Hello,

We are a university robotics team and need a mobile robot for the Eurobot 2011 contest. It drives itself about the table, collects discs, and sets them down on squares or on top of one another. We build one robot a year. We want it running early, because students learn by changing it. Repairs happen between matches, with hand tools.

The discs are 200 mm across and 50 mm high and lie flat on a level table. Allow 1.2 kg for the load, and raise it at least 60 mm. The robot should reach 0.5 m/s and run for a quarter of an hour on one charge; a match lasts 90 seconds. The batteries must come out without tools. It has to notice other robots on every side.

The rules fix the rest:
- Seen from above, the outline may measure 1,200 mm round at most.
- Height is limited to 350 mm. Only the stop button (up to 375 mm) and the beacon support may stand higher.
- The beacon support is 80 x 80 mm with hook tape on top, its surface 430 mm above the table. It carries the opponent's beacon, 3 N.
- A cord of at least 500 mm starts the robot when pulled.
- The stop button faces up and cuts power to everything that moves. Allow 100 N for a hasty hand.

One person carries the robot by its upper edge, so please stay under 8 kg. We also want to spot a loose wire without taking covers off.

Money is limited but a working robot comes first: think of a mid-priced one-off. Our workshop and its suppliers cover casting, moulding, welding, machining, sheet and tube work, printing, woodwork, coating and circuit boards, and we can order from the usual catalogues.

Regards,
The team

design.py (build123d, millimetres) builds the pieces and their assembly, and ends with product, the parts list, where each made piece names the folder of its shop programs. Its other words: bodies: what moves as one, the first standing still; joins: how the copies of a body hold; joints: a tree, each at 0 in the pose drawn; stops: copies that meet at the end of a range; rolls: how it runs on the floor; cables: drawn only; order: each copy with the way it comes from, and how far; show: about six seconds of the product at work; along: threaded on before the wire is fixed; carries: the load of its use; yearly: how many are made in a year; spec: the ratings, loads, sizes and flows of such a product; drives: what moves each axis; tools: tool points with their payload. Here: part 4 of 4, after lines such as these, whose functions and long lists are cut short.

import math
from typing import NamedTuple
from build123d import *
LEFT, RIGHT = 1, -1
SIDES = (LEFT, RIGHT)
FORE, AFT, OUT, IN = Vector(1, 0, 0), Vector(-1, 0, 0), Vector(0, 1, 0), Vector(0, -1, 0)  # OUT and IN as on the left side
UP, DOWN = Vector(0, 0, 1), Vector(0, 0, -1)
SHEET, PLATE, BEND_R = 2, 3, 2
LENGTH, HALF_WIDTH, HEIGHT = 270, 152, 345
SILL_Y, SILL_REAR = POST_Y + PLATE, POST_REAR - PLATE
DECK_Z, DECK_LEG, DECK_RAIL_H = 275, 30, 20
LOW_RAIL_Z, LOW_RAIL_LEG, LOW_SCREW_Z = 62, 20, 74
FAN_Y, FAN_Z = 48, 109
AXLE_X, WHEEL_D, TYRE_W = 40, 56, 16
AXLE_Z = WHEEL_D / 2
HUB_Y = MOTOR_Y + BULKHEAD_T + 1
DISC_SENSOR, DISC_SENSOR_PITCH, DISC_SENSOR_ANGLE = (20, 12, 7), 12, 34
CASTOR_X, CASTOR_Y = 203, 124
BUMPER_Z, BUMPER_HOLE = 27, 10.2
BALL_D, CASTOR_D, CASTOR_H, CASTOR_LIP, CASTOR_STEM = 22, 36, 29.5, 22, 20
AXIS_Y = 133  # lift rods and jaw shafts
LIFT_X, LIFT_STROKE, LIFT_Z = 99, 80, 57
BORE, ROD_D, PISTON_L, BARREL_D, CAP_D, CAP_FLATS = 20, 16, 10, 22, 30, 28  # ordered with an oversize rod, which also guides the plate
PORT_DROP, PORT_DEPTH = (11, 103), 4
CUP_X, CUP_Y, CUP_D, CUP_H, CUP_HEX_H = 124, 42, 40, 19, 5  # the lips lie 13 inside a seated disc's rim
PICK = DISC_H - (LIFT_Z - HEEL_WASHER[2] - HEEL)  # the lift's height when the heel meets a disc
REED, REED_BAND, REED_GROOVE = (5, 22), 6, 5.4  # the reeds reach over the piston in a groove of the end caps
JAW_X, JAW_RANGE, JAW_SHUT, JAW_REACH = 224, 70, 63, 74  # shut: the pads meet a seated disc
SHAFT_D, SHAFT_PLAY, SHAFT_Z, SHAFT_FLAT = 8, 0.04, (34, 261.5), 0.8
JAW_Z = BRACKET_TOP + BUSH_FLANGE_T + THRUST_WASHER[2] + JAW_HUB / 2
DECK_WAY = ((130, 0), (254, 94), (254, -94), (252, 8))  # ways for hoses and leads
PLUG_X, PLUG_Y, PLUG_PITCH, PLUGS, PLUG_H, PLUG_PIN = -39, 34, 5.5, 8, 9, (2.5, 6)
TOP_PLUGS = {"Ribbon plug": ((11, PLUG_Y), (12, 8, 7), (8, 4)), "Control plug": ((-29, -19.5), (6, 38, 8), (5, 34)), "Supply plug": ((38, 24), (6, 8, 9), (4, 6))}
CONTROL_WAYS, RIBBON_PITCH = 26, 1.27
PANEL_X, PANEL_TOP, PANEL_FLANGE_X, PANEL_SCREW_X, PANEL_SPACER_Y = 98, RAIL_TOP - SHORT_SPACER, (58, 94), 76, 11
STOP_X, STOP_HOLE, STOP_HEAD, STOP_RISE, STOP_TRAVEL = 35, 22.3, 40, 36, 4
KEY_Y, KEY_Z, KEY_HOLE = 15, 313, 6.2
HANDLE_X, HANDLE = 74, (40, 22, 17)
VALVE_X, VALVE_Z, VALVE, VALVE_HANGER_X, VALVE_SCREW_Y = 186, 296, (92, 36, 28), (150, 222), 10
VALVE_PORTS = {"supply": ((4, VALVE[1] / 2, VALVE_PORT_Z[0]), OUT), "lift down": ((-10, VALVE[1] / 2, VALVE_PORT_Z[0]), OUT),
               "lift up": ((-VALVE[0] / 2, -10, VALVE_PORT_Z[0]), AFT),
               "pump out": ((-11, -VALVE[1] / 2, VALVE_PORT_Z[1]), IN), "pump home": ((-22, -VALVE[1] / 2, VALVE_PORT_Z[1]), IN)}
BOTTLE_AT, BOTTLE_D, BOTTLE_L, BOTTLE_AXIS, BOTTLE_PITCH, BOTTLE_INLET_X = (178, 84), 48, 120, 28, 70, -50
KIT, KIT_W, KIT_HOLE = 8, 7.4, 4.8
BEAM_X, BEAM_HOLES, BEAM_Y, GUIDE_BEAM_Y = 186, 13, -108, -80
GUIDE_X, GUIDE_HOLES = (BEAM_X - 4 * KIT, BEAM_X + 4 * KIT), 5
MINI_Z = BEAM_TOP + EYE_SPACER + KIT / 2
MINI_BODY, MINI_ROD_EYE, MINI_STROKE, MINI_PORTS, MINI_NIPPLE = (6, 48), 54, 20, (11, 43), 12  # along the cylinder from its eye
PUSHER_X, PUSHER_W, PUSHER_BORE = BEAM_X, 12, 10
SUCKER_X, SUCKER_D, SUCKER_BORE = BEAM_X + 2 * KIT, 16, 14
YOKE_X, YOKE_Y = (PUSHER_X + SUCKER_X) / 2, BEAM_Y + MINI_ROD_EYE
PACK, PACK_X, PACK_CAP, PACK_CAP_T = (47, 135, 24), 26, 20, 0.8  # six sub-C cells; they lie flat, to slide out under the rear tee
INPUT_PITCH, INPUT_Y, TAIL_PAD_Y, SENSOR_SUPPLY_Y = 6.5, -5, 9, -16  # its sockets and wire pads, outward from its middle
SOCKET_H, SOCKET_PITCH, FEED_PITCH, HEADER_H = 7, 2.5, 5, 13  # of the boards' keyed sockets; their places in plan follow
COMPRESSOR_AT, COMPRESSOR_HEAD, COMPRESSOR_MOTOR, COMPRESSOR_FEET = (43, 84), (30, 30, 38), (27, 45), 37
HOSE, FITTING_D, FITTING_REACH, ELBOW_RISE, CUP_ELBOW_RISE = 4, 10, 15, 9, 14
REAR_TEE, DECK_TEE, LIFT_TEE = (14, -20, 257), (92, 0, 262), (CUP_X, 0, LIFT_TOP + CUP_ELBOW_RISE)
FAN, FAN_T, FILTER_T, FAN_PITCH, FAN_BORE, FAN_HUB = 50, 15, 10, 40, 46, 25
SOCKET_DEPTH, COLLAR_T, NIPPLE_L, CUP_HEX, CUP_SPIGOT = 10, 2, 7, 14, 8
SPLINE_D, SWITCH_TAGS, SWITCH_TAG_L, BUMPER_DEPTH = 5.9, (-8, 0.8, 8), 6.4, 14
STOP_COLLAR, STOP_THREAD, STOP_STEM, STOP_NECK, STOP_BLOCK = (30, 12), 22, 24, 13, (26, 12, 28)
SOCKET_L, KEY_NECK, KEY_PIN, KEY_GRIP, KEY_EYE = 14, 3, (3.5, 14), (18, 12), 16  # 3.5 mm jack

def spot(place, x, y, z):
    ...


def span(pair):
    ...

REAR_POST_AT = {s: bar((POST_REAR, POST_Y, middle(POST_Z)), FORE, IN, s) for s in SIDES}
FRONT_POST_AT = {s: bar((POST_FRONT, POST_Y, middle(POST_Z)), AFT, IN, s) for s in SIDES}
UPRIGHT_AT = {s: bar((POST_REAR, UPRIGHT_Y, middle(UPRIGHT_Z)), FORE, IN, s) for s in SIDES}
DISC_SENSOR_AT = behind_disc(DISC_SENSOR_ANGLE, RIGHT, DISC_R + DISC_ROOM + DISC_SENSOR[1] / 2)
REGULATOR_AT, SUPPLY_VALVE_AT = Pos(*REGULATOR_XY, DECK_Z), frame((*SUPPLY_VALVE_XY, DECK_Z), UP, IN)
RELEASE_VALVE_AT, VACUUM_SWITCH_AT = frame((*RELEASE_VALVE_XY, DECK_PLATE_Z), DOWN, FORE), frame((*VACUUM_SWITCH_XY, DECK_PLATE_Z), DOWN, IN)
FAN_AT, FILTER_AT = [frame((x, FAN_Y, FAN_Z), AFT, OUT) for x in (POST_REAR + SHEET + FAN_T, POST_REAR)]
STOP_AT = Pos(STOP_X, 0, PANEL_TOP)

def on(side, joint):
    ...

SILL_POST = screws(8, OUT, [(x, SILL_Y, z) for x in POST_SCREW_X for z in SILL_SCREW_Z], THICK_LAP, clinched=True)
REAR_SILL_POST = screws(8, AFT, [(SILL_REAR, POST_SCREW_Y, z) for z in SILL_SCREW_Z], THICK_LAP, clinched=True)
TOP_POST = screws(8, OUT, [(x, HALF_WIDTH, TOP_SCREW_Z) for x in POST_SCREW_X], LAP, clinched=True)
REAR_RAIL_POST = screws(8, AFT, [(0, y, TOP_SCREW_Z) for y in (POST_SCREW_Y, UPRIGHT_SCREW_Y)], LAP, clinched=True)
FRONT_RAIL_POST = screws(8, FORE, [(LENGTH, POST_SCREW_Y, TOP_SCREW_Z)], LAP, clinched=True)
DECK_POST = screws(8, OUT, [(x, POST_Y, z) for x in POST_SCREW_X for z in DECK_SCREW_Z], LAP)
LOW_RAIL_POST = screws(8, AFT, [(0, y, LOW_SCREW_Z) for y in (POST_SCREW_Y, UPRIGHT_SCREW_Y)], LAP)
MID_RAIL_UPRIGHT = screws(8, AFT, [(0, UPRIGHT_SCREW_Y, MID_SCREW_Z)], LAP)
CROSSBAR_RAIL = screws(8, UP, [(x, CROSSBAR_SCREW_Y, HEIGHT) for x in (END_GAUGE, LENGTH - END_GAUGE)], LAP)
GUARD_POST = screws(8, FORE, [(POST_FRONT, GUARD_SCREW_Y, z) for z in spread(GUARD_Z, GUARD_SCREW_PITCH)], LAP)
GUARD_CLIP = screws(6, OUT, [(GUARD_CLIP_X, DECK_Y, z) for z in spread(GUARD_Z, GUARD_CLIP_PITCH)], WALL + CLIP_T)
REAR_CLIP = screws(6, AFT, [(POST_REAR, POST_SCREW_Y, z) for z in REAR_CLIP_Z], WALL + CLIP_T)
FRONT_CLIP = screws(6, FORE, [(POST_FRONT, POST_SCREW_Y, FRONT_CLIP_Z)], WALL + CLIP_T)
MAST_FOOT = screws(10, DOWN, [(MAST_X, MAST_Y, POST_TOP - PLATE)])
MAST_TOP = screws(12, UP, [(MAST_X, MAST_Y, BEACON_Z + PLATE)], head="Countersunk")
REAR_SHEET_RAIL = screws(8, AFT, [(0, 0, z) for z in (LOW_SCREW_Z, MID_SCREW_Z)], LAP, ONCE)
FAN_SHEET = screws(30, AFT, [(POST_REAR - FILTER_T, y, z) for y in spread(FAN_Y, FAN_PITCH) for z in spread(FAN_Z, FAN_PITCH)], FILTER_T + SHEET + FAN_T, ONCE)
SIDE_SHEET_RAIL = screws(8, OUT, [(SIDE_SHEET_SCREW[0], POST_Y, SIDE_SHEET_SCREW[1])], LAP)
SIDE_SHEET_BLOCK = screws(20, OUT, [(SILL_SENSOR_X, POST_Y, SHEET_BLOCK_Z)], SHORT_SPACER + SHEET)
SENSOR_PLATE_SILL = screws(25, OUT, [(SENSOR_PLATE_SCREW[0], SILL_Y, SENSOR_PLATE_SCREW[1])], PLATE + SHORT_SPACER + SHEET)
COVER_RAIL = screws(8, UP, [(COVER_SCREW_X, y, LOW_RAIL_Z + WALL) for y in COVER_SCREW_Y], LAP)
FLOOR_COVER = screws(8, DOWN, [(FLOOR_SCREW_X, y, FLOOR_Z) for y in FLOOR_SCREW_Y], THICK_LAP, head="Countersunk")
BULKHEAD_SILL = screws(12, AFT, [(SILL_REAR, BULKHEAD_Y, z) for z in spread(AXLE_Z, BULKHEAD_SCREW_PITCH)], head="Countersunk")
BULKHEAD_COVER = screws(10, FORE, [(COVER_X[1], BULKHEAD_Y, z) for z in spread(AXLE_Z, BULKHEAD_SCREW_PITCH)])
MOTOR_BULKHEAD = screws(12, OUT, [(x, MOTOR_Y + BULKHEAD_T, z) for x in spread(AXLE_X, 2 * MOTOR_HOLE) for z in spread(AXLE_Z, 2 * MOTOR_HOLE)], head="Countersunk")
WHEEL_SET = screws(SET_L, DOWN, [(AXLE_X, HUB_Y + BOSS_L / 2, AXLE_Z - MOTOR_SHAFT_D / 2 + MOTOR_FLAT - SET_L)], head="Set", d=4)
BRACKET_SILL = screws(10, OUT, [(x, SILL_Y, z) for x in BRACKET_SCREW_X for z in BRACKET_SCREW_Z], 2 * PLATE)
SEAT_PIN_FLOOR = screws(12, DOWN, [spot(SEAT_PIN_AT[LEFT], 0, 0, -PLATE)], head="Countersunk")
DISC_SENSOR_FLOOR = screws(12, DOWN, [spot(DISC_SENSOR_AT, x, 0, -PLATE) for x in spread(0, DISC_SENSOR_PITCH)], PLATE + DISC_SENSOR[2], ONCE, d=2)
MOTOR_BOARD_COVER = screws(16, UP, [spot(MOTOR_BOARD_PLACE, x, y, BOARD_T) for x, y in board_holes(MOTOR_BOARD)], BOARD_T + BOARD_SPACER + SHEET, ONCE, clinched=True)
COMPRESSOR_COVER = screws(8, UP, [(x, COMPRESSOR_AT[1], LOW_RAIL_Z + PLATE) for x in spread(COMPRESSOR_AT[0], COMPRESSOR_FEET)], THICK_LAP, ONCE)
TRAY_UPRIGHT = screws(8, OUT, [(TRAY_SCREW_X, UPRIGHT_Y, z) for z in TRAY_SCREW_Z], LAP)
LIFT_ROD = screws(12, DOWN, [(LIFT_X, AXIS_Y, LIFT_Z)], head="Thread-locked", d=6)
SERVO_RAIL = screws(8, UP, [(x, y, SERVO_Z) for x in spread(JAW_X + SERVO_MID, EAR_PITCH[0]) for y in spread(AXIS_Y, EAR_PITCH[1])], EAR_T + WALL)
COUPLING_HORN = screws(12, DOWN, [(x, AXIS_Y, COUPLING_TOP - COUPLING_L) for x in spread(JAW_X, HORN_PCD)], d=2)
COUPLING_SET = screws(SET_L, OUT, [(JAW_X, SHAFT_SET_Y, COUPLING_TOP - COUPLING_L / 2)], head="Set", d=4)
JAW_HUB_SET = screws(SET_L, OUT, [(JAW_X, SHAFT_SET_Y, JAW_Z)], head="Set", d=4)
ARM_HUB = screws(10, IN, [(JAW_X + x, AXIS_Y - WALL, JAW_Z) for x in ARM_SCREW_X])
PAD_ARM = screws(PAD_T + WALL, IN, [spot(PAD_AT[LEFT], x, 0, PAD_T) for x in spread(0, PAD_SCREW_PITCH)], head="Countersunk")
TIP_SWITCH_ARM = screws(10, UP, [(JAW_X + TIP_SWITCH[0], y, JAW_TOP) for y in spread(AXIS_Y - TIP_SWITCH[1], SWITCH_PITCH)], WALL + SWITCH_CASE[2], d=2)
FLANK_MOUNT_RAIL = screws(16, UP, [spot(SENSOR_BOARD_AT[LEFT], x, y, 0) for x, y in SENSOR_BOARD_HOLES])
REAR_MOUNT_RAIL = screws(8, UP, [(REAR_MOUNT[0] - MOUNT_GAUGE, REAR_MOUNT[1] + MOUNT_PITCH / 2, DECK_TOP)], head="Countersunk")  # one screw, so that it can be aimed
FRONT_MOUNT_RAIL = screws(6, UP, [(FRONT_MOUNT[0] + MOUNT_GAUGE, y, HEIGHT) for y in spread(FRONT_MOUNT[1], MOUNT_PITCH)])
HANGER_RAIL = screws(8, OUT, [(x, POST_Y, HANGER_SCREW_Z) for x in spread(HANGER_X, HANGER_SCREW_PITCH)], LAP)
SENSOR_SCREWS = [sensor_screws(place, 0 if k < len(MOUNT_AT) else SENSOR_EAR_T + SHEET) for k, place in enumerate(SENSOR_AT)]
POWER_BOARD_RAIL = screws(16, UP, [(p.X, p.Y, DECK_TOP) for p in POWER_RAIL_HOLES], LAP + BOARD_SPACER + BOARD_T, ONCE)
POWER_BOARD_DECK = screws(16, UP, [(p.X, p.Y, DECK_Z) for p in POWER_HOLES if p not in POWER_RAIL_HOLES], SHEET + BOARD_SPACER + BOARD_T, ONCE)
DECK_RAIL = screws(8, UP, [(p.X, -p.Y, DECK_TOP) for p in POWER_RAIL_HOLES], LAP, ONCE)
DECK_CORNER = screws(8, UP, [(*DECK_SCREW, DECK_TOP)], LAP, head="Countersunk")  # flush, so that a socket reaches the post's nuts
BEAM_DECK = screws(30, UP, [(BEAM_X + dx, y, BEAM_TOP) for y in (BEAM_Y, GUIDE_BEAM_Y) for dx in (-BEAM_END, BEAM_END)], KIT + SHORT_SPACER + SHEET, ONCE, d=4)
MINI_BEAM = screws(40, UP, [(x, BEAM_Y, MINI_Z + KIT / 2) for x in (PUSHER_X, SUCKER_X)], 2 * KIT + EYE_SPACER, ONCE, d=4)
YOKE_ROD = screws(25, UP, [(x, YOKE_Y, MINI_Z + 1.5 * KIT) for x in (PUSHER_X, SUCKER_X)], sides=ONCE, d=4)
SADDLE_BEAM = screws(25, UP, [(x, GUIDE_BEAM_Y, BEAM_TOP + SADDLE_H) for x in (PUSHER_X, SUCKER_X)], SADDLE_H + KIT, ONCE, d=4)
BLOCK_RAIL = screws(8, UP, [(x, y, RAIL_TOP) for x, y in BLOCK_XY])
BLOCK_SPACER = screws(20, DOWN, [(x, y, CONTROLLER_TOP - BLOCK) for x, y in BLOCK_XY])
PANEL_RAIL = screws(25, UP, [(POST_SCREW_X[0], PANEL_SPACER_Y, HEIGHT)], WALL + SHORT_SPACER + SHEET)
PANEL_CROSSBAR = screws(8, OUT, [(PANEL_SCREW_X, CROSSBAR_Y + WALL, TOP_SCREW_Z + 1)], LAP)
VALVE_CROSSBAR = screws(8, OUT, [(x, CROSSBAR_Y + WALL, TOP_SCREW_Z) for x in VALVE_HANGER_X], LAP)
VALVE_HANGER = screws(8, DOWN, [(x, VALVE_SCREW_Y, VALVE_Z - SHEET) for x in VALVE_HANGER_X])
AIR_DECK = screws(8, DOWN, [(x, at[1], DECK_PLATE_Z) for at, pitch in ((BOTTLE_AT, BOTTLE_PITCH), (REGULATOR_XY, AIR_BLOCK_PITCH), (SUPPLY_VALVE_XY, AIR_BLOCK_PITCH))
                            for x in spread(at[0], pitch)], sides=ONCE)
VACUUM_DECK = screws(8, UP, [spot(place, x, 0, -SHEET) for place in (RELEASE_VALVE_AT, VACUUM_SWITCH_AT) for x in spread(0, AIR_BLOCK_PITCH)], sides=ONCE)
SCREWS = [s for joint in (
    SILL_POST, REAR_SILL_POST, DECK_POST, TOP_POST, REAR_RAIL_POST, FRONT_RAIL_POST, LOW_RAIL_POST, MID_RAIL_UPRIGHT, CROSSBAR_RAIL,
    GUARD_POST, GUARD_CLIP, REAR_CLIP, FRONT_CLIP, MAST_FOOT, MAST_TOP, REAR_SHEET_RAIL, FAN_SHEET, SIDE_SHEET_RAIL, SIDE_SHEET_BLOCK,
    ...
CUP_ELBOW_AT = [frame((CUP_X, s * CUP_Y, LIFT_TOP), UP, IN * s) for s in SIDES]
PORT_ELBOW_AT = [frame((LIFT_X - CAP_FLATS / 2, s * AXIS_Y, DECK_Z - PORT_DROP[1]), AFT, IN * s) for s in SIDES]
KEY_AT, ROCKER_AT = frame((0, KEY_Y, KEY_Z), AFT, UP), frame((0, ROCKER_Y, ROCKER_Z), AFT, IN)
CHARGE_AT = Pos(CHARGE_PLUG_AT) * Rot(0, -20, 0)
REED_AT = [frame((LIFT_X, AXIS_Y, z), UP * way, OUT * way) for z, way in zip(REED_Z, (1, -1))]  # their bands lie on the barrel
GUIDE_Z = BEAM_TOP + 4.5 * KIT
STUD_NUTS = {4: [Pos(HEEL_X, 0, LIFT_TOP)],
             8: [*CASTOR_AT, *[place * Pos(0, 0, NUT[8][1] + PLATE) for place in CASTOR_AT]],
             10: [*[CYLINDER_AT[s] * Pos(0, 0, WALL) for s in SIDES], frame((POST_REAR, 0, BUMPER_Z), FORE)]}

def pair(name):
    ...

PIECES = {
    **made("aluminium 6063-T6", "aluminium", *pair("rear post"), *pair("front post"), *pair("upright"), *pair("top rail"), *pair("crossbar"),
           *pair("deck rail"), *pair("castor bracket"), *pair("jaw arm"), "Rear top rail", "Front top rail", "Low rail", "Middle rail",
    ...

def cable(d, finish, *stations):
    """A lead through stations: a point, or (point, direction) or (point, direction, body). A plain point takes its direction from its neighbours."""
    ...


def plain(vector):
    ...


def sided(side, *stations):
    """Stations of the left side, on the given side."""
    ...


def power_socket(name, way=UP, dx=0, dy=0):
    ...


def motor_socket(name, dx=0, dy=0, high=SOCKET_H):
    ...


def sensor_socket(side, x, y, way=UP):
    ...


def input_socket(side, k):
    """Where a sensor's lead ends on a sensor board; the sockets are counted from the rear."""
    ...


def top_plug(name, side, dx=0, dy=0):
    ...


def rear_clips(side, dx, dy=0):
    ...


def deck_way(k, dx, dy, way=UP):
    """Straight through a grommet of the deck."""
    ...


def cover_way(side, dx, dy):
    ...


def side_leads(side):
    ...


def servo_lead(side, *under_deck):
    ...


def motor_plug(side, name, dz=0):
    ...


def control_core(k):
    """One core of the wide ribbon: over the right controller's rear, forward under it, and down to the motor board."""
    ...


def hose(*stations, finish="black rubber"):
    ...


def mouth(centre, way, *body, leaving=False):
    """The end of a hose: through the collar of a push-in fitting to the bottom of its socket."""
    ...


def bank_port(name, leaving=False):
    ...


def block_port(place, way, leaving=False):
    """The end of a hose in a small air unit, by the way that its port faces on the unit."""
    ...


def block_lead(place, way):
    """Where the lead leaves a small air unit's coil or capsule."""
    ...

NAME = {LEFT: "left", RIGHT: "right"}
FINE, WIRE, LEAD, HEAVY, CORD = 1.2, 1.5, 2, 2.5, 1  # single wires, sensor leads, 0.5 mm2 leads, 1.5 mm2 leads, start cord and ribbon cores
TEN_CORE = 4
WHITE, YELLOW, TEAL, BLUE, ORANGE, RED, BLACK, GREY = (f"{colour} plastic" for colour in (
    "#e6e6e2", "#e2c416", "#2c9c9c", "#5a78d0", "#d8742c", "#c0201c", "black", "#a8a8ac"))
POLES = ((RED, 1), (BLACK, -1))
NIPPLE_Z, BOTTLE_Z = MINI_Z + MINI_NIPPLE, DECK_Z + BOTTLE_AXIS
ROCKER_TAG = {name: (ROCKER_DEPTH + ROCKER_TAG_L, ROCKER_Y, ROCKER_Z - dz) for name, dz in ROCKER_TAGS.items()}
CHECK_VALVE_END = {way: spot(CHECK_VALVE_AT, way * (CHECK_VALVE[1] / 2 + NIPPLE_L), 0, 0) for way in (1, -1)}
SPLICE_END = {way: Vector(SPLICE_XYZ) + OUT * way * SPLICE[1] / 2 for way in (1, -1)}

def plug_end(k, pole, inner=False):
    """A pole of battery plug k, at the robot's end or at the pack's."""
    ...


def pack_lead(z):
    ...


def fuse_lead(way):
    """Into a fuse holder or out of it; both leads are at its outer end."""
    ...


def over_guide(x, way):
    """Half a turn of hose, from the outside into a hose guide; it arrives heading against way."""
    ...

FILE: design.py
HOSES = [
    hose(((*COMPRESSOR_AT, LOW_RAIL_Z + COMPRESSOR_HEAD[2] + NIPPLE_L), UP), (50, 68, 150), (68, 40, 190), (92, 28, 222), (103, 20, 276), (113, 22, 301),
         ((BOTTLE_AT[0] + BOTTLE_INLET_X, BOTTLE_AT[1] - BOTTLE_D / 2 - NIPPLE_L, BOTTLE_Z), OUT)),
    hose(((BOTTLE_AT[0] + BOTTLE_L / 2 + NIPPLE_L, BOTTLE_AT[1], BOTTLE_Z), FORE), ((264, 65, 295.5), (0, -38, -15)), *block_port(SUPPLY_VALVE_AT, AFT)),
    hose(*block_port(SUPPLY_VALVE_AT, FORE, leaving=True), *bank_port("supply")),
    hose(*bank_port("lift down", leaving=True), *block_port(REGULATOR_AT, FORE)),
    hose(*block_port(REGULATOR_AT, AFT, leaving=True), (104, 40, 291), (86, 10, 292), (64, -16, 290), ((32, -20, 291), AFT), *mouth(REAR_TEE, UP)),
    hose(*bank_port("lift up", leaving=True), (106, -5, 300), *mouth(DECK_TEE, UP)),
    *[hose(*mouth(REAR_TEE, OUT * s, leaving=True),
           *sided(s, (21, 66, 259), (29, 96, 263), (33, 118, 264), *mouth((LIFT_X - CAP_FLATS / 2, AXIS_Y, DECK_Z - PORT_DROP[0]), AFT))) for s in SIDES],
    *[hose(*sided(s, *mouth(DECK_TEE, OUT, leaving=True), (91, 52, 240), (84, 82, 188),
                  *mouth((LIFT_X - CAP_FLATS / 2 - ELBOW_RISE, AXIS_Y, DECK_Z - PORT_DROP[1]), IN))) for s in SIDES],
    hose(((PUSHER_X, BEAM_Y + MINI_PORTS[0], NIPPLE_Z), UP), ((173, -99, 347), AFT), *over_guide(GUIDE_X[0] - KIT / 2, AFT),
         ((GUIDE_X[0] + KIT / 2, GUIDE_BEAM_Y, GUIDE_Z), FORE), ((171, -62, 328), (0.1, 1, -0.4)), *bank_port("pump out"), finish="clear"),
    hose(((PUSHER_X, BEAM_Y + MINI_PORTS[1], NIPPLE_Z), UP), ((173, -65, 347), AFT), ((160, -65, 334), DOWN), *bank_port("pump home"), finish="clear"),
    hose(((SUCKER_X, BEAM_Y + MINI_PORTS[0], NIPPLE_Z), UP), *over_guide(GUIDE_X[1] + KIT / 2, FORE), ((GUIDE_X[1] - KIT / 2, GUIDE_BEAM_Y, GUIDE_Z), AFT),
         (CHECK_VALVE_END[1], AFT), finish="clear"),
    hose((CHECK_VALVE_END[-1], AFT), (160, -90, 330), (140, -92, 317), (124, -74, 302), (122, -40, 294), ((DECK_WAY[0][0], DECK_WAY[0][1] - 14, 291), (0.2, 1, 0)),
         *deck_way(0, 0, 0, DOWN), ((145, 5, 257), (1, 0.3, 0)), *block_port(RELEASE_VALVE_AT, IN), finish="clear"),
    hose(*block_port(RELEASE_VALVE_AT, FORE, leaving=True), *block_port(VACUUM_SWITCH_AT, FORE), finish="clear"),
    hose(*block_port(VACUUM_SWITCH_AT, AFT, leaving=True), (124, 48, 238), (104, 12, 180), *mouth(LIFT_TEE, UP, "lift"), finish="clear"),
    *[hose(*sided(s, mouth(LIFT_TEE, OUT, "lift", leaving=True)[0], mouth((CUP_X, CUP_Y, LIFT_TEE[2]), IN, "lift")[1]), finish="clear") for s in SIDES]]

SUPPLY_LEADS = [
    *[cable(HEAVY, RED, *sided(s, pack_lead(z), ((25, 73, z - 3), (-1, -0.2, -0.5)), fuse_lead(IN))) for s, z in ((LEFT, 226), (RIGHT, 245))],
    *[cable(HEAVY, colour, *start, (-20, 62 - 4 * pole, 205), ((-27, 60 - 3 * pole, 175), DOWN), ((-18, 60 - 3 * pole, 166), FORE), plug_end(0, -pole, inner=True))
      for colour, pole, start in ((RED, 1, [fuse_lead(OUT), ((0, 60, 221), AFT)]), (BLACK, -1, [pack_lead(234), (22, 73, 234), (2, 68, 229)]))],
    cable(HEAVY, RED, *sided(RIGHT, fuse_lead(OUT), ((1, 61, 221), AFT), (-9, 56, 205)), plug_end(1, -1, inner=True)),
    cable(HEAVY, BLACK, *sided(RIGHT, pack_lead(252), (22, 74, 251), (4, 69, 238), (-11, 64, 208)), plug_end(1, 1, inner=True)),
    cable(HEAVY, RED, plug_end(0, -1), (-11, 60, 250), (-2, 38, 278), (24, 24, 275), (SPLICE_END[1], IN)),
    cable(HEAVY, BLACK, plug_end(1, 1), (-8, 10, 226), (-2, -6, 258), (6, -32, 274), (28, -33, 272), (SPLICE_END[-1], OUT)),
    cable(HEAVY, RED, plug_end(1, -1), (-14, 18, 232), (-10, 6, 266), (6, -40, 284), (38, -40, 290), (40, -22, 304), (ROCKER_TAG["common"], AFT)),
    cable(HEAVY, BLACK, plug_end(0, 1), (-16, 56, 252), (-6, 30, 284), (24, 16, 281), (68, 14, 273), (87, 11, 247), (112, 2, 238), (138, -10, 241), power_socket("battery")),
    cable(HEAVY, RED, (ROCKER_TAG["on"], FORE), (56, -11, 299), (90, -13, 283), (109, -13, 254), (133, -15, 243), power_socket("battery", dx=4)),
    cable(LEAD, RED, (ROCKER_TAG["off"], FORE), (35, -17, 312), (64, -14, 306), (98, -16, 284), (112, -9, 256), (132, -11, 246), power_socket("battery", dx=-4)),
    cable(HEAVY, RED, power_socket("charge", DOWN), (146, -26, 238), (182, -42, 238), (234, -74, 250), *deck_way(2, 1.5, 1.8), (263, -100, 292), (286, -107, 294),
          (CHARGE_AT.position, spot(CHARGE_AT, 0, 0, -1) - CHARGE_AT.position)),
    *[cable(HEAVY, colour, power_socket("motors", DOWN, dx=-pole * FEED_PITCH / 2), (146, -18 + 2 * pole, 230), (92, -28 + 2 * pole, 204), (48, -36 + 2 * pole, 160),
            (27, -34 + 2 * pole, 110), motor_socket("supply", dy=pole * FEED_PITCH / 2)) for colour, pole in POLES],
    *[cable(WIRE, colour, ((STOP_X + pole * (STOP_BLOCK[0] / 2 - 5), 0, PANEL_TOP - STOP_NECK - STOP_BLOCK[2] + 2), DOWN), (STOP_X + 8 + 8 * pole, 2 * pole - 9, 280),
            (86, 2 * pole - 30, 272), (110, 2 * pole - 33, 246), power_socket("stop", dy=pole * SOCKET_PITCH / 2)) for colour, pole in POLES],
    *[cable(FINE, colour, (top_plug("Supply plug", s, dy=1.5 * pole), UP), *[((x, top_plug("Supply plug", s).Y + 1.5 * pole, z), way) for x, z, way in
            ((106, 334, FORE), (112, 326, DOWN), (112, 298, DOWN))], *[(x, y + 1.5 * pole, z) for x, y, z in down],
            power_socket(f"{NAME[s]} logic", dy=SOCKET_PITCH * (pole / 2 - s)))
      for s, down in ((LEFT, [(111, 100, 272), (110, 40, 240), (113, -38, 238)]), (RIGHT, [(110, -62, 262), (113, -58, 247)])) for colour, pole in POLES],
    *[cable(LEAD, BLACK, sensor_socket(s, 0, SENSOR_SUPPLY_Y, DOWN), *sided(s, ((66, 82, 268), (0.6, -1, 0)), (90, 70, 262)), *down,
            power_socket(f"{NAME[s]} logic", dy=SOCKET_PITCH * s))
      for s, down in ((LEFT, [(104, 36, 246), (112, -32, 242)]), (RIGHT, [(110, -66, 245)]))],
    *[cable(FINE, colour, ((FAN_AT.position.X - 2, FAN_Y + FAN / 2, FAN_Z + 12 + 2 * pole), (0.4, 1, 0)), (21, 92, 121 + 2 * pole), (12, 123, 123 + 2 * pole),
            *rear_clips(LEFT, 1.3, pole), (34, 112, 198 + 2 * pole), (96, 56, 218 + 2 * pole), (104, -40, 226 + 2 * pole), (116, 2 * pole - 68, 240),
            power_socket("fan", dy=pole * SOCKET_PITCH / 2)) for colour, pole in POLES],
    cable(HEAVY, BLACK, ((COMPRESSOR_AT[0], COMPRESSOR_AT[1] + COMPRESSOR_MOTOR[1], LOW_RAIL_Z + COMPRESSOR_MOTOR[0] + 5), UP), (26, 132, 114), *rear_clips(LEFT, -1),
          (32, 112, 206), (98, 58, 224), (112, -50, 228), (150, -120, 238), power_socket("compressor")),
    cable(LEAD, BLACK, ((VALVE_X + VALVE[0] / 2, 0, VALVE_Z + 14), FORE), *deck_way(3, -1, -1.5, DOWN), (232, -30, 246), (176, -104, 236), (154, -127, 243), power_socket("valves")),
    cable(WIRE, BLACK, block_lead(SUPPLY_VALVE_AT, AFT), (250, 30, 300), *deck_way(3, 1, 1.5, DOWN), (232, -28, 242), (170, -92, 233), (130, -116, 243), power_socket("supply valve")),
    cable(WIRE, BLACK, block_lead(RELEASE_VALVE_AT, AFT), (194, -24, 244), (164, -100, 241), (141, -126, 245), power_socket("release valve")),
    servo_lead(LEFT, (246, 70, 256), (212, -30, 250), (189, -57, 246), power_socket("left servo")),
    servo_lead(RIGHT, (238, -90, 254), (196, -81, 245), power_socket("right servo")),
    *[cable(LEAD, colour, motor_plug(LEFT, "motor", 2 * pole), ((47.5, 2 * pole - 2, 42), UP), *cover_way(LEFT, -1.6, 1.2 * pole - 0.6), ((50, 13 + 2 * pole, 84), UP),
            ((44, 6.5 + pole, 95 + 2 * pole), (-1, -1, 0)), motor_socket("left motor", dx=-2 * pole)) for colour, pole in ((TEAL, 1), (WHITE, -1))],
    *[cable(LEAD, colour, motor_plug(RIGHT, "motor", 2 * pole), ((32.8, 2 - 2 * pole, 42), UP), *cover_way(RIGHT, 0, -1.2 * pole - 1.2), (35 + pole, 6, 102 - 2 * pole),
            (40 + pole, -34, 120 - 2 * pole), motor_socket("right motor", dx=2 * pole)) for colour, pole in ((BLUE, 1), (WHITE, -1))]]

SIGNAL_LEADS = [
    *side_leads(LEFT), *side_leads(RIGHT), *[control_core(k) for k in range(CONTROL_WAYS)],
    cable(TEN_CORE, GREY, (top_plug("Control plug", LEFT, dx=3) + DOWN * 3, FORE), ((101.5, 66, 321), FORE), ((113.5, 64, 309), DOWN), (111, 56, 274), (118, 16, 232),
          (121, -66, 232), power_socket("control")),
    cable(LEAD, TEAL, motor_plug(LEFT, "encoder"), ((50, -6, 34), UP), *cover_way(LEFT, 1.8, 0), ((54, 15, 82), UP), ((52.5, 8, 90), IN), motor_socket("left encoder")),
    cable(LEAD, TEAL, motor_plug(RIGHT, "encoder"), ((30.5, 6, 34), UP), *cover_way(RIGHT, -1.8, 1.5), (31, 6, 102), (33, -40, 116), motor_socket("right encoder")),
    cable(WIRE, BLACK, ((SILL_REAR + BUMPER_DEPTH, 0, BUMPER_Z), FORE), (22, 2, 36), (28, 12, 49), *cover_way(RIGHT, 1.5, 2), (28, 20, 76), (14, 4, 82), (9, -50, 84), (20, -84, 84),
          (14, -122, 90), *rear_clips(RIGHT, -1), (13, -136, 200), (36, -112, 220), (44, -103, 246), input_socket(RIGHT, 1)),
    cable(WIRE, BLACK, (spot(DISC_SENSOR_AT, 0, 2 - DISC_SENSOR[1] / 2, DISC_SENSOR[2]), UP), (78, -70, 34), (76, -80, 58), (66, -80, 67), (34, -82, 70), (21, -96, 80),
          (15, -122, 88), *rear_clips(RIGHT, 1), (16, -136, 196), (44, -110, 212), (78, -103, 246), input_socket(RIGHT, 7)),
    cable(WIRE, BLACK, ((SHEET + SOCKET_L, KEY_Y, KEY_Z), FORE), (50, 15, 308), (78, -6, 284), (104, -24, 256), (114, -24, 246), power_socket("key")),
    cable(WIRE, BLACK, block_lead(VACUUM_SWITCH_AT, OUT), (160, 10, 238), (134, -84, 238), (125, -105, 246), power_socket("vacuum switch")),
    cable(WIRE, BLACK, (spot(REED_AT[0], (BARREL_D + REED[0]) / 2, 0, REED[1] / 2), UP), (110, 122, 218), (84, 105, 240), input_socket(LEFT, 6)),
    cable(WIRE, BLACK, (spot(REED_AT[1], (BARREL_D + REED[0]) / 2, 0, REED[1] / 2), DOWN), (108, 120, 240), (88, 105, 252), input_socket(LEFT, 7)),
    *[cable(FINE, GREY, (top_plug("Ribbon plug", RIGHT, dx), UP), (86 + dx, -52 - dx, 336), (106 + dx, -46 - dx, 325), (112 + dx, -20, 321),
            (112 + dx, 40, 324), (100 + dx, 90, 331), (82 + dx, 116, 334), (top_plug("Ribbon plug", LEFT, dx), DOWN))
      for dx in (FINE * (k - 2.5) for k in range(6))]]  # the ribbon between the controllers

# The contest asks for a start cord of 500 or more; it lies wound round its handle
START_CORD = cable(CORD, "#d8d4c4 fabric", ((-KEY_EYE, KEY_Y + 2, KEY_Z), OUT, "start key"), (-24, 23, 320), (-10, 22, 340), ((0, 21, HEIGHT + 0.6), FORE), ((16, 21, HEIGHT + 0.6), FORE), (44, 21, 341),
                   *[(HANDLE_X + 23 * math.sin(k * math.pi / 4), (19 - k / 8) * math.cos(k * math.pi / 4), 333 + k / 3) for k in range(29)],
                   ((HANDLE_X - 11, -6, PANEL_TOP + HANDLE[2] + 3), (-0.4, 1, 0)), ((HANDLE_X - 13, 0, PANEL_TOP + HANDLE[2] - 2), DOWN))
CABLES = [*SUPPLY_LEADS, *SIGNAL_LEADS, *HOSES, START_CORD]


# ---------------------------------------------------------------- order of assembly

def each(name, count=2, first=1):
    return [f"{name}-{k}" for k in range(first, first + count)]


def own(name, side):
    """The copy on this side, of a piece that both sides share."""
    return f"{name}-{SIDES.index(side) + 1}"


def hand(name, side):
    """The copy on this side, of a piece that comes left and right."""
    return f"{pair(name)[SIDES.index(side)]}-1"


POSTS = {hand(name, s): places[s] for name, places in (("rear post", REAR_POST_AT), ("front post", FRONT_POST_AT), ("upright", UPRIGHT_AT)) for s in SIDES}


def screw_name(screw):
    return f"{screw.kind}-{[s for s in SCREWS if s.kind == screw.kind].index(screw) + 1}"


def nut_name(screw):
    if screw.clinched:
        return f"Clinch nut M3-{[s for s in SCREWS if s.clinched].index(screw) + 1}"
    return f"Nut M{screw.d}-{len(STUD_NUTS.get(screw.d, [])) + [s for s in SCREWS if s.grip and not s.clinched and s.d == screw.d].index(screw) + 1}"


def hardware(*joints):
    return [screw_name(s) for joint in joints for s in joint] + [nut_name(s) for joint in joints for s in joint if s.grip]


def put(names, way=UP, travel=40):
    return {"put": [names] if isinstance(names, str) else names, "from": plain(way), "travel": travel}


def lead(names, *moves):
    """In by several straight moves, listed from its place outward."""
    return {"put": [names] if isinstance(names, str) else names, "path": [plain(move) for move in moves]}


def group(name, first, *steps):
    return {"group": name, "steps": [{"put": [first] if isinstance(first, str) else first}, *steps]}


def fasten(*joints, reach=()):
    """Screws from their heads' side, then their nuts from the other; reach: a nut's further way out of a tight place."""
    steps = []
    for joint in joints:
        for way in dict.fromkeys(tuple(plain(s.way)) for s in joint):
            like = [s for s in joint if tuple(plain(s.way)) == way]
            steps.append(put([screw_name(s) for s in like], way, like[0].length + 2))
            if like[0].grip and not like[0].clinched:
                steps.append(lead([nut_name(s) for s in like], Vector(way) * (like[0].grip - like[0].length - 1), *reach))
    return steps


def clinched_in(piece):
    """The screws whose clinch nuts sit in this piece."""
    nearest_post = lambda s: min(POSTS, key=lambda name: math.dist(plain(POSTS[name].position)[:2], plain(s.seat)[:2]))
    return [s for s in SCREWS if s.clinched and piece == ("Drive cover-1" if s in MOTOR_BOARD_COVER else nearest_post(s))]


def clinch(piece):
    return [put(nut_name(s), -s.way, 2) for s in clinched_in(piece)]


def sensor(k):
    """A range sensor onto its seat, and its two screws."""
    return [put([f"Range sensor-{k + 1}", f"Range sensor plug-{k + 1}"], SENSOR_SCREWS[k][0].way, 15), *fasten(SENSOR_SCREWS[k])]


def sensor_on_mount(k):
    return group(f"sensor {k + 1}", f"Sensor mount-{k + 1}", *sensor(k))


def wheel_steps(side):
    out = OUT * side
    return [group(own("wheel", side), own("Wheel hub", side), put(own("Tyre", side), out, 20)),
            group(own("wheel drive", side), own("Motor bulkhead", side), put([own(name, side) for name in ("Gearbox", "Wheel motor", "Gearbox shaft")], -out, 25),
                  *fasten(on(side, MOTOR_BULKHEAD)), put("@" + own("wheel", side), out, 20), *fasten(on(side, WHEEL_SET))),
            put("@" + own("wheel drive", side), DOWN, 60), *fasten(on(side, BULKHEAD_COVER), on(side, BULKHEAD_SILL))]


def upright_steps(side):
    return [group(own("upright", side), hand("upright", side), *clinch(hand("upright", side))),
            put("@" + own("upright", side), UP, 30), *fasten(on(side, LOW_RAIL_POST)[1:])]


def rear(joint):
    return [s for s in joint if s.seat.X < LENGTH / 2]


def front(joint):
    return [s for s in joint if s.seat.X > LENGTH / 2]


def rear_post_steps(side):
    post, clips = hand("rear post", side), each("Cable clip", 2, 5 + 2 * SIDES.index(side))
    return [group(own("rear post", side), post, *clinch(post), put(clips, FORE, 20), *fasten(on(side, REAR_CLIP))),
            put("@" + own("rear post", side), OUT * side), *fasten(on(side, REAR_SILL_POST), on(side, LOW_RAIL_POST)[:1])]


def sill_steps(side):
    """The sill of one side, with its front post and castor."""
    out, k = OUT * side, SIDES.index(side)
    mine = lambda *joints: fasten(*[on(side, joint) for joint in joints])
    return [
        group(own("castor", side), hand("castor bracket", side), put(own("Shaft bush", side), UP, 10)),
        group(own("castor ball", side), [own("Castor housing", side), own("Castor ball", side)], put(own("Nut M8", side), UP, 25)),
        group(own("front post", side), hand("front post", side), *clinch(hand("front post", side)), put(f"Cable clip-{9 + k}", AFT, 20), *mine(FRONT_CLIP),
              put(own("Post guard", side), -out, 20), *mine(GUARD_POST), put(each("Cable clip", 2, 1 + 2 * k), -out, 10), *mine(GUARD_CLIP)),
        group(own("sill", side), own("Side sill", side), put("@" + own("front post", side), -out, 20), *mine(front(SILL_POST)),
              put("@" + own("castor", side), -out, 20), *mine(BRACKET_SILL),
              put("@" + own("castor ball", side), DOWN, 30), put(f"Nut M8-{3 + k}", UP, 15)),
        put("@" + own("sill", side), out, 60), *mine(rear(SILL_POST), front(DECK_POST))]

def deck_rail_steps(side):
    """A deck rail with its cylinder, servo and range sensors."""
    out, k = OUT * side, SIDES.index(side)
    mine = lambda *joints: fasten(*[on(side, joint) for joint in joints])
    reeds = [{"put": each("Reed switch"), "in_place": "opened"}] if side == LEFT else []
    return [group(own("cylinder", side), [own("Lift cylinder", side), own("Lift cylinder rod", side)], *reeds,
                  put([own("Port fitting", side), own("Port fitting collar", side)], AFT, 10),
                  put([own("Port elbow", side), own("Port elbow collar", side)], AFT, 10)),
            group(own("servo", side), [own("Jaw servo", side), own("Jaw servo horn", side)], put(own("Shaft coupling", side), DOWN, 10), *mine(COUPLING_HORN)),
            group(own("sensor hanger", side), own("Sensor hanger", side), *sensor(6 + k)), sensor_on_mount(k), sensor_on_mount(2 + k),
            group(own("deck rail", side), hand("deck rail", side), put("@" + own("cylinder", side), DOWN, 12), put(own("Nut M10", side), UP, 12),
                  put("@" + own("servo", side), UP, 40), *mine(SERVO_RAIL), put("@" + own("sensor hanger", side), out), *mine(HANGER_RAIL),
                  put(f"@sensor {k + 1}", -out), put(each("Board spacer", 2, 5 + 2 * k), UP, 15), put(own("Sensor board", side), UP, 25), *mine(FLANK_MOUNT_RAIL),
                  put(f"@sensor {k + 3}", DOWN, 20), *mine(REAR_MOUNT_RAIL))]


def jaw_steps(side):
    out = OUT * side
    mine = lambda *joints: fasten(*[on(side, joint) for joint in joints])
    return [group(own("jaw", side), hand("jaw arm", side), put(own("Microswitch", side), FORE, 30), *mine(TIP_SWITCH_ARM),
                  put(own("Jaw pad", side), -out, 10), *mine(PAD_ARM), put(own("Jaw hub", side), out, 10), *mine(ARM_HUB)),
            put(own("Thrust washer", side), UP, 10), put("@" + own("jaw", side), -out, 50),
            put(own("Jaw shaft", side), DOWN, span(SHAFT_Z) + SHAFT_Z[0]), *mine(COUPLING_SET), put(hardware(on(side, JAW_HUB_SET)), out, 20)]


def controller_steps(side):
    k = SIDES.index(side)
    blocks = each("Building block", 4, 1 + 4 * k)
    return [group(own("controller", side), own("Controller", side), put(blocks[::2], IN * side, 10), put(blocks[1::2], OUT * side, 10),
                  put(each("Signal plug", PLUGS, 1 + PLUGS * k) + [own(name, side) for name in TOP_PLUGS], UP, 10))]


def sheet_steps(side):
    out, k = OUT * side, SIDES.index(side)
    mine = lambda *joints: fasten(*[on(side, joint) for joint in joints])
    return [group(own("sill sensor", side), own("Sensor plate", side), *sensor(8 + k)),
            put(own("Short spacer", side), -out, 10), put("@" + own("sill sensor", side), -out, 20), *mine(SENSOR_PLATE_SILL),
            put(own("Sheet block", side), out, 20), put(own("Side sheet", side), out, 20), *mine(SIDE_SHEET_BLOCK),
            *fasten(on(side, SIDE_SHEET_RAIL), reach=[UP * 25, out * 30])]


def tee(k):
    return [f"Hose tee-{k}", *each("Hose tee collar", 3, 3 * k - 2)]


def pack_caps(k):
    return each("Pack end cap", 2, 2 * k - 1)


def both(steps):
    return [step for side in SIDES for step in steps(side)]


ORDER = [
    {"put": ["Drive cover-1"]}, *clinch("Drive cover-1"), put("Floor plate-1", DOWN), *fasten(FLOOR_COVER),
    put(["Disc sensor-1", *each("Seat pin")], UP, 20), *fasten(DISC_SENSOR_FLOOR, SEAT_PIN_FLOOR),
    put("Low rail-1"), *fasten(COVER_RAIL), put(each("Grommet") + each("Thermal pad")),
    put("Compressor-1"), *fasten(COMPRESSOR_COVER),
    group("rear sill", "Rear sill-1", put("Bumper button-1", AFT, 20), put("Nut M10-3", FORE, 15)), put("@rear sill", AFT),
    *both(wheel_steps), *both(upright_steps),
    group("rear sheet", "Rear sheet-1", put(["Fan-1", "Fan rotor-1"], FORE, 15), put("Fan filter-1", AFT, 15), *fasten(FAN_SHEET)),
    put("@rear sheet", UP, 300), *fasten(REAR_SHEET_RAIL[:1], reach=[UP * 300]),
    put(each("Board spacer", 4, 9)), put("Motor board-1"), *fasten(MOTOR_BOARD_COVER),
    put("Middle rail-1", AFT), *fasten(MID_RAIL_UPRIGHT, REAR_SHEET_RAIL[1:]),
    put("Battery tray-1", FORE, 40), *fasten(TRAY_UPRIGHT),
    *both(rear_post_steps),
    group("lift", "Lift plate-1", put("Heel washer-1", DOWN, 15), put("Lift heel-1", DOWN, 15), put("Nut M4-1", UP, 15),
          *[step for side in SIDES for step in (put([own("Cup fitting", side), own("Suction cup", side)], DOWN, 15),
                                                put([own("Cup elbow", side), own("Cup elbow collar", side)], UP, 15))], put(tee(3))),
    group("slider", "Yoke slider-1", put("Slide pin-1", IN, 10)),
    group("saddle", "Kit beam-2", put(each("Hose guide")), put("Cylinder saddle-1"), *fasten(SADDLE_BEAM), put("@slider", OUT, 50)),
    group("suction unit", "Kit beam-1", put(each("Eye spacer")), put(["Push cylinder-1", "Push cylinder rod-1"]),
          put(["Suction cylinder-1", "Suction cylinder rod-1"]), *fasten(MINI_BEAM), put("@saddle", OUT, 70), put("Yoke-1"), *fasten(YOKE_ROD)),
    *both(deck_rail_steps),
    group("deck", "Deck plate-1", put(each("Grommet", 4, 3) + each("Beam spacer", 4)), put("@suction unit"), *fasten(BEAM_DECK),
          put(["Release valve-1", "Vacuum switch-1"], DOWN), *fasten(VACUUM_DECK),
          *[put("@" + own("deck rail", s), OUT * s, 60) for s in SIDES], *fasten(DECK_RAIL, DECK_CORNER),
          put(["Air bottle-1", "Regulator-1", "Supply valve-1"]), *fasten(AIR_DECK),
          put(each("Board spacer", 4), DOWN), put("Power board-1", DOWN), *fasten(POWER_BOARD_DECK, POWER_BOARD_RAIL)),
    put("@deck", FORE, 150), *fasten(rear(DECK_POST)), *both(sill_steps),
    lead("@lift", DOWN, FORE * 32, UP * 30, IN * 330), put(hardware(LIFT_ROD), DOWN, 70),
    *both(jaw_steps),
    *both(controller_steps), sensor_on_mount(4), sensor_on_mount(5),
    group("mast", "Beacon plate-1", put(each("Mast post"), DOWN), *fasten(MAST_TOP), put(each("Hook tape", 4))),
    group("switch panel", "Switch panel-1", put(["Stop button-1", "Stop button head-1"], UP, 50), put("Stop button nut-1", DOWN, 20),
          put("Stop button contacts-1", DOWN, 20)),
    group("valves", ["Valve bank-1", *each("Valve bank collar", len(VALVE_PORTS))], put(each("Valve hanger"), DOWN), *fasten(VALVE_HANGER)),
    group("top frame", "@switch panel", *[put(hand("crossbar", s), OUT * s) for s in SIDES], *fasten(PANEL_CROSSBAR),
          put("@valves", DOWN, 60), *fasten(VALVE_CROSSBAR), put(each("Short spacer", 2, 3)),
          put("Rear top rail-1", AFT), put("Front top rail-1", FORE), *fasten(CROSSBAR_RAIL, PANEL_RAIL),
          put("Main switch-1", AFT, 25), lead("Start socket-1", FORE * 5.5, DOWN * 60), put("Start socket nut-1", AFT, 10),
          put("@sensor 5", DOWN), put("@sensor 6", DOWN), *fasten(FRONT_MOUNT_RAIL),
          *[put(hand("top rail", s), OUT * s) for s in SIDES], put(each("Long spacer", 8), DOWN), *fasten(BLOCK_RAIL),
          put("@mast"), put(each("Mast backing"), DOWN, 15), *fasten(MAST_FOOT),
          *[put("@" + own("controller", s), DOWN) for s in SIDES], *fasten(BLOCK_SPACER)),
    put(["Check valve-1", "Butt splice-1"]), put("@top frame", UP, 100), *fasten(REAR_RAIL_POST, FRONT_RAIL_POST, TOP_POST),
    *both(sheet_steps),
    put(["Number card-1", "Sponsor card-1"], IN), put(each("Cloth tape", 3), AFT),
    *[group(f"pack {k}", f"Battery pack-{k}", *[put(cap, OUT * s, 25) for cap, s in zip(pack_caps(k), SIDES)]) for k in (1, 2)],
    put(tee(1), AFT), put(tee(2), DOWN),
    lead("@pack 2", DOWN * PACK[2], AFT * 100), put("@pack 1", AFT, 100), {"put": ["Battery strap-1"], "in_place": "tied"},
    put(each("Fuse holder") + each("Battery plug"), AFT), put(["Charge plug-1", "Charge plug boot-1"], FORE),
    lead("Cord handle-1", FORE * 3, UP * 40), put("Start key-1", AFT, 20)]


# ---------------------------------------------------------------- product

def wheel(side):
    return [own(name, side) for name in ("Wheel hub", "Tyre", "Gearbox shaft")] + hardware(on(side, WHEEL_SET))


def jaw(side):
    parts = [own(name, side) for name in ("Jaw shaft", "Jaw servo horn", "Shaft coupling", "Jaw hub", "Jaw pad", "Microswitch")]
    return [*parts, hand("jaw arm", side), *hardware(*[on(side, joint) for joint in (COUPLING_HORN, COUPLING_SET, JAW_HUB_SET, ARM_HUB, PAD_ARM, TIP_SWITCH_ARM)])]


def joint(name, kind, at, axis, **more):
    return {"name": name, "type": kind, "on": "frame", "moves": name, "at": plain(at), "axis": plain(axis), **more}


product = {
    "name": "Eurobot contest robot with suction lift and two jaws",
    "yearly": 1,
    "pieces": PIECES,
    "bodies": {
        "frame": ["Drive cover-1"],
        **{f"{NAME[s]} wheel": wheel(s) for s in SIDES},
        **{f"{NAME[s]} castor": [own("Castor ball", s)] for s in SIDES},
        "lift": ["Lift plate-1", *[copy for name in ("Lift cylinder rod", "Cup fitting", "Suction cup", "Cup elbow", "Cup elbow collar") for copy in each(name)],
                 "Lift heel-1", "Heel washer-1", "Nut M4-1", *tee(3), *hardware(LIFT_ROD)],
        **{f"{NAME[s]} jaw": jaw(s) for s in SIDES},
        "suction": ["Yoke-1", "Yoke slider-1", "Slide pin-1", "Push cylinder rod-1", "Suction cylinder rod-1", *hardware(YOKE_ROD)],
        "fan": ["Fan rotor-1"], "stop button": ["Stop button head-1"], "start key": ["Start key-1"]},
    "joins": [
        *[[tape, "Beacon plate-1", "glue"] for tape in each("Hook tape", 4)],
        *[[card, own("Side sheet", RIGHT), "glue"] for card in ("Number card-1", "Sponsor card-1")],
        *[[tape, hand("rear post", s), "glue"] for tape, s in zip(each("Cloth tape", 3), (LEFT, RIGHT, LEFT))],
        *[[cap, f"Battery pack-{k}", "glue"] for k in (1, 2) for cap in pack_caps(k)],
        *[[pad, "Drive cover-1", "glue"] for pad in each("Thermal pad")],
        *[[own("Tyre", s), own("Wheel hub", s), "press"] for s in SIDES],
        *[[own("Shaft bush", s), hand("castor bracket", s), "press"] for s in SIDES],
        *[[nut_name(s), piece, "press"] for piece in ("Drive cover-1", *POSTS) for s in clinched_in(piece)],
        ["Slide pin-1", "Yoke slider-1", "press"],
        *[[guide, "Kit beam-2", "press"] for guide in each("Hose guide")],
        *[[part, own("Controller", s), "press"] for k, s in enumerate(SIDES)
          for part in (*each("Building block", 4, 1 + 4 * k), *each("Signal plug", PLUGS, 1 + PLUGS * k), *[own(name, s) for name in TOP_PLUGS])],
        *[[reed, own("Lift cylinder", LEFT), "clamp"] for reed in each("Reed switch")],
        *[[collar, tee(k)[0], "snap"] for k in (1, 2, 3) for collar in tee(k)[1:]],
        ["Main switch-1", "Switch panel-1", "snap"], ["Cord handle-1", "Switch panel-1", "rests"],
        *[["Battery strap-1", held, "tie"] for held in each("Battery pack")]],  # closed by hook and loop
    "joints": [
        *[joint(f"{NAME[s]} wheel", "hinge", (AXLE_X, s * HUB_Y, AXLE_Z), OUT) for s in SIDES],
        *[joint(f"{NAME[s]} castor", "hinge", (CASTOR_X, s * CASTOR_Y, BALL_D / 2), OUT) for s in SIDES],  # the balls roll every way
        joint("lift", "slide", (LIFT_X, 0, LIFT_Z), UP, range=[0, LIFT_STROKE]),
        *[joint(f"{NAME[s]} jaw", "hinge", (JAW_X, s * AXIS_Y, JAW_Z), DOWN * s, range=[0, JAW_RANGE]) for s in SIDES],
        joint("suction", "slide", (PUSHER_X, YOKE_Y, MINI_Z), OUT, range=[0, MINI_STROKE]),
        joint("fan", "hinge", FAN_AT.position, AFT),
        joint("stop button", "slide", STOP_AT.position, DOWN, range=[0, STOP_TRAVEL], holds_by=["Stop button head-1", "Stop button-1"]),
        joint("start key", "slide", KEY_AT.position, AFT, range=[0, KEY_PIN[1] + 2], loose=True)],  # the socket's contact springs hold it until the cord is pulled
    "stops": [
        *[{"joint": "lift", "at": at, "between": ["Lift cylinder rod-1", "Lift cylinder-1"]} for at in (0, LIFT_STROKE)],
        *[{"joint": "suction", "at": at, "between": ["Push cylinder rod-1", "Push cylinder-1"]} for at in (0, MINI_STROKE)]],
    "drives": [
        *[{"joint": f"{NAME[s]} wheel", "by": [own("Wheel motor", s), own("Gearbox shaft", s)], "rated": 0.9, "peak": 1.1, "speed": 1200}  # peak: at the bridge's 3.2 A
          for s in SIDES],
        {"joint": "lift", "by": ["Lift cylinder-1", "Lift cylinder rod-1"], "rated": 56, "peak": 56, "speed": 120},
        *[{"joint": f"{NAME[s]} jaw", "by": [own("Jaw servo", s), own("Jaw servo horn", s)], "rated": 0.9, "peak": 2.8, "speed": 150}  # lasting: a third of stall
          for s in SIDES],
        {"joint": "suction", "by": ["Push cylinder-1", "Push cylinder rod-1"], "rated": 19, "peak": 19, "speed": 80}],
    "tools": [{"on": "Suction cup-1", "at": [CUP_X, CUP_Y, LIFT_Z - CUP_H], "payload_kg": 1.2}],
    "rolls": {"along": [1, 0, 0], "wheels": [*[[f"{NAME[s]} wheel", own("Tyre", s)] for s in SIDES], *[[f"{NAME[s]} castor", own("Castor ball", s)] for s in SIDES]]},
    "carries": [{"on": ["Beacon plate-1"], "newtons": 3}],  # the opponent's beacon
    # Battery, 14.4 V: two packs in series, each with a 15 A fuse at its end; the main switch is in the plus lead.
    #   On, it feeds the power board's 10 A fuse. Off, it joins the packs to the charge plug alone, through a 2 A fuse.
    # Logic, 9 V 2 A whenever the main switch is on: both controllers and both sensor boards.
    # Stop: the relay's 9 V coil runs through the stop button. The start key pulls the relay in, and the valves' rail behind it holds it;
    #   so after a stop nothing starts until the key is put back. The left controller reads key and rail, and keeps all outputs off while the key is in.
    # Motors, 14.4 V 6.4 A behind the relay, to the motor board: one bridge for each wheel, limited to 3.2 A and pulsed to 12 V by the right controller,
    #   through the wide ribbon. Each motor has two 0.5 mm2 leads and an encoder lead; a 3.3 V regulator feeds the encoders, 20 mA in all.
    #   The controller ramps the wheels at 2 m/s2 at most (the robot rears at 3.5), and nears a wall at 0.15 m/s.
    # Compressor, 14.4 V behind the relay, 0.9 A and 5 A to start, on a transistor that pulses it to 12 V.
    # Servos, 5 V 2 A each behind the relay; their pulses come from the left controller by the grey control lead.
    # Valves and fan, 9 V 0.55 A behind the relay: the supply valve and the fan directly; lift, pump and release each on a transistor that the control lead switches.
    # Sensors, 5 V 0.25 A from each sensor board, by three-way sockets: ten range sensors, two jaw switches, two reeds, bumper and disc sensor.
    #   The white tails take their signals to the controllers. The vacuum switch reports by the control lead; its line and the key's are pulled down on the power board.
    # Plugs: each kind of lead has a series or a number of ways of its own; only the left and right of a pair, the sensors' inputs,
    #   and the plain contacts of start key and vacuum switch share one, with the same pin-out.
    # Air, 2.5 bar: compressor, bottle, supply valve, valve bank; 1.6 bar is left after a pick, and the lift needs 1.5.
    #   So the left controller holds a pick back for the bottle's filling time, counted from the relay's closing or the last use of air; the time is to be measured.
    #   The lift rises at full pressure. It sinks through the regulator, set to 0.6 bar: it stalls on a disc with 41 N at most, and can't jack the robot up.
    #   Without current the supply valve shuts the bottle and vents the bank: no cylinder is driven, and the cups keep their vacuum.
    # Vacuum, through hose of 2 mm bore: the suction cylinder pumps through the check valve, 0.38 bar at one stroke and 0.6 at two, and again
    #   whenever the vacuum switch reads under 0.5. The cups then hold 71 N, against 28 N from the payload's leverage on the heel.
    #   To let go, the release valve opens the cups to the air, and stays open until the lift has risen.
    "cables": CABLES,
    "order": ORDER,
    "show": [  # drive up to a disc, sweep it in, take it by suction, raise it, carry it off and set it down; the wait for a full bottle before the pick is left out
        {"move": {"roll": 220, "lift": LIFT_STROKE}, "seconds": 1},
        {"move": {"left jaw": JAW_SHUT, "right jaw": JAW_SHUT}, "seconds": 0.6},
        {"move": {"lift": PICK}, "seconds": 0.7},
        {"move": {"suction": MINI_STROKE, "left jaw": 0, "right jaw": 0}, "seconds": 0.6},  # the arms overhang the disc, so they open first
        {"move": {"suction": 0}, "seconds": 0.3},
        {"move": {"suction": MINI_STROKE}, "seconds": 0.3},
        {"move": {"lift": LIFT_STROKE, "suction": 0}, "seconds": 0.7},
        {"move": {"roll": 0}, "seconds": 1},
        {"move": {"lift": PICK}, "seconds": 0.7},
        {"move": {"lift": LIFT_STROKE}, "seconds": 0.7}],  # the release valve is open, and the disc stays
    "spec": {"grams": 7200,
             "volts": 14.4, "watts": 60, "run_hours": 0.25,
             "flows": [{"of": "air", "bar": 2.5, "in": plain(spot(PORT_ELBOW_AT[0], 0, FITTING_REACH, ELBOW_RISE)),
                        "out": plain(spot(PORT_ELBOW_AT[0], 0, 0, -PORT_DEPTH - 1)), "bore": 1.5},
                       {"of": "air", "bar": 0.5, "in": [CUP_X, CUP_Y, LIFT_Z - CUP_H + 1],
                        "out": plain(spot(CUP_ELBOW_AT[0], 0, FITTING_REACH, CUP_ELBOW_RISE)), "bore": 1.5}]}}
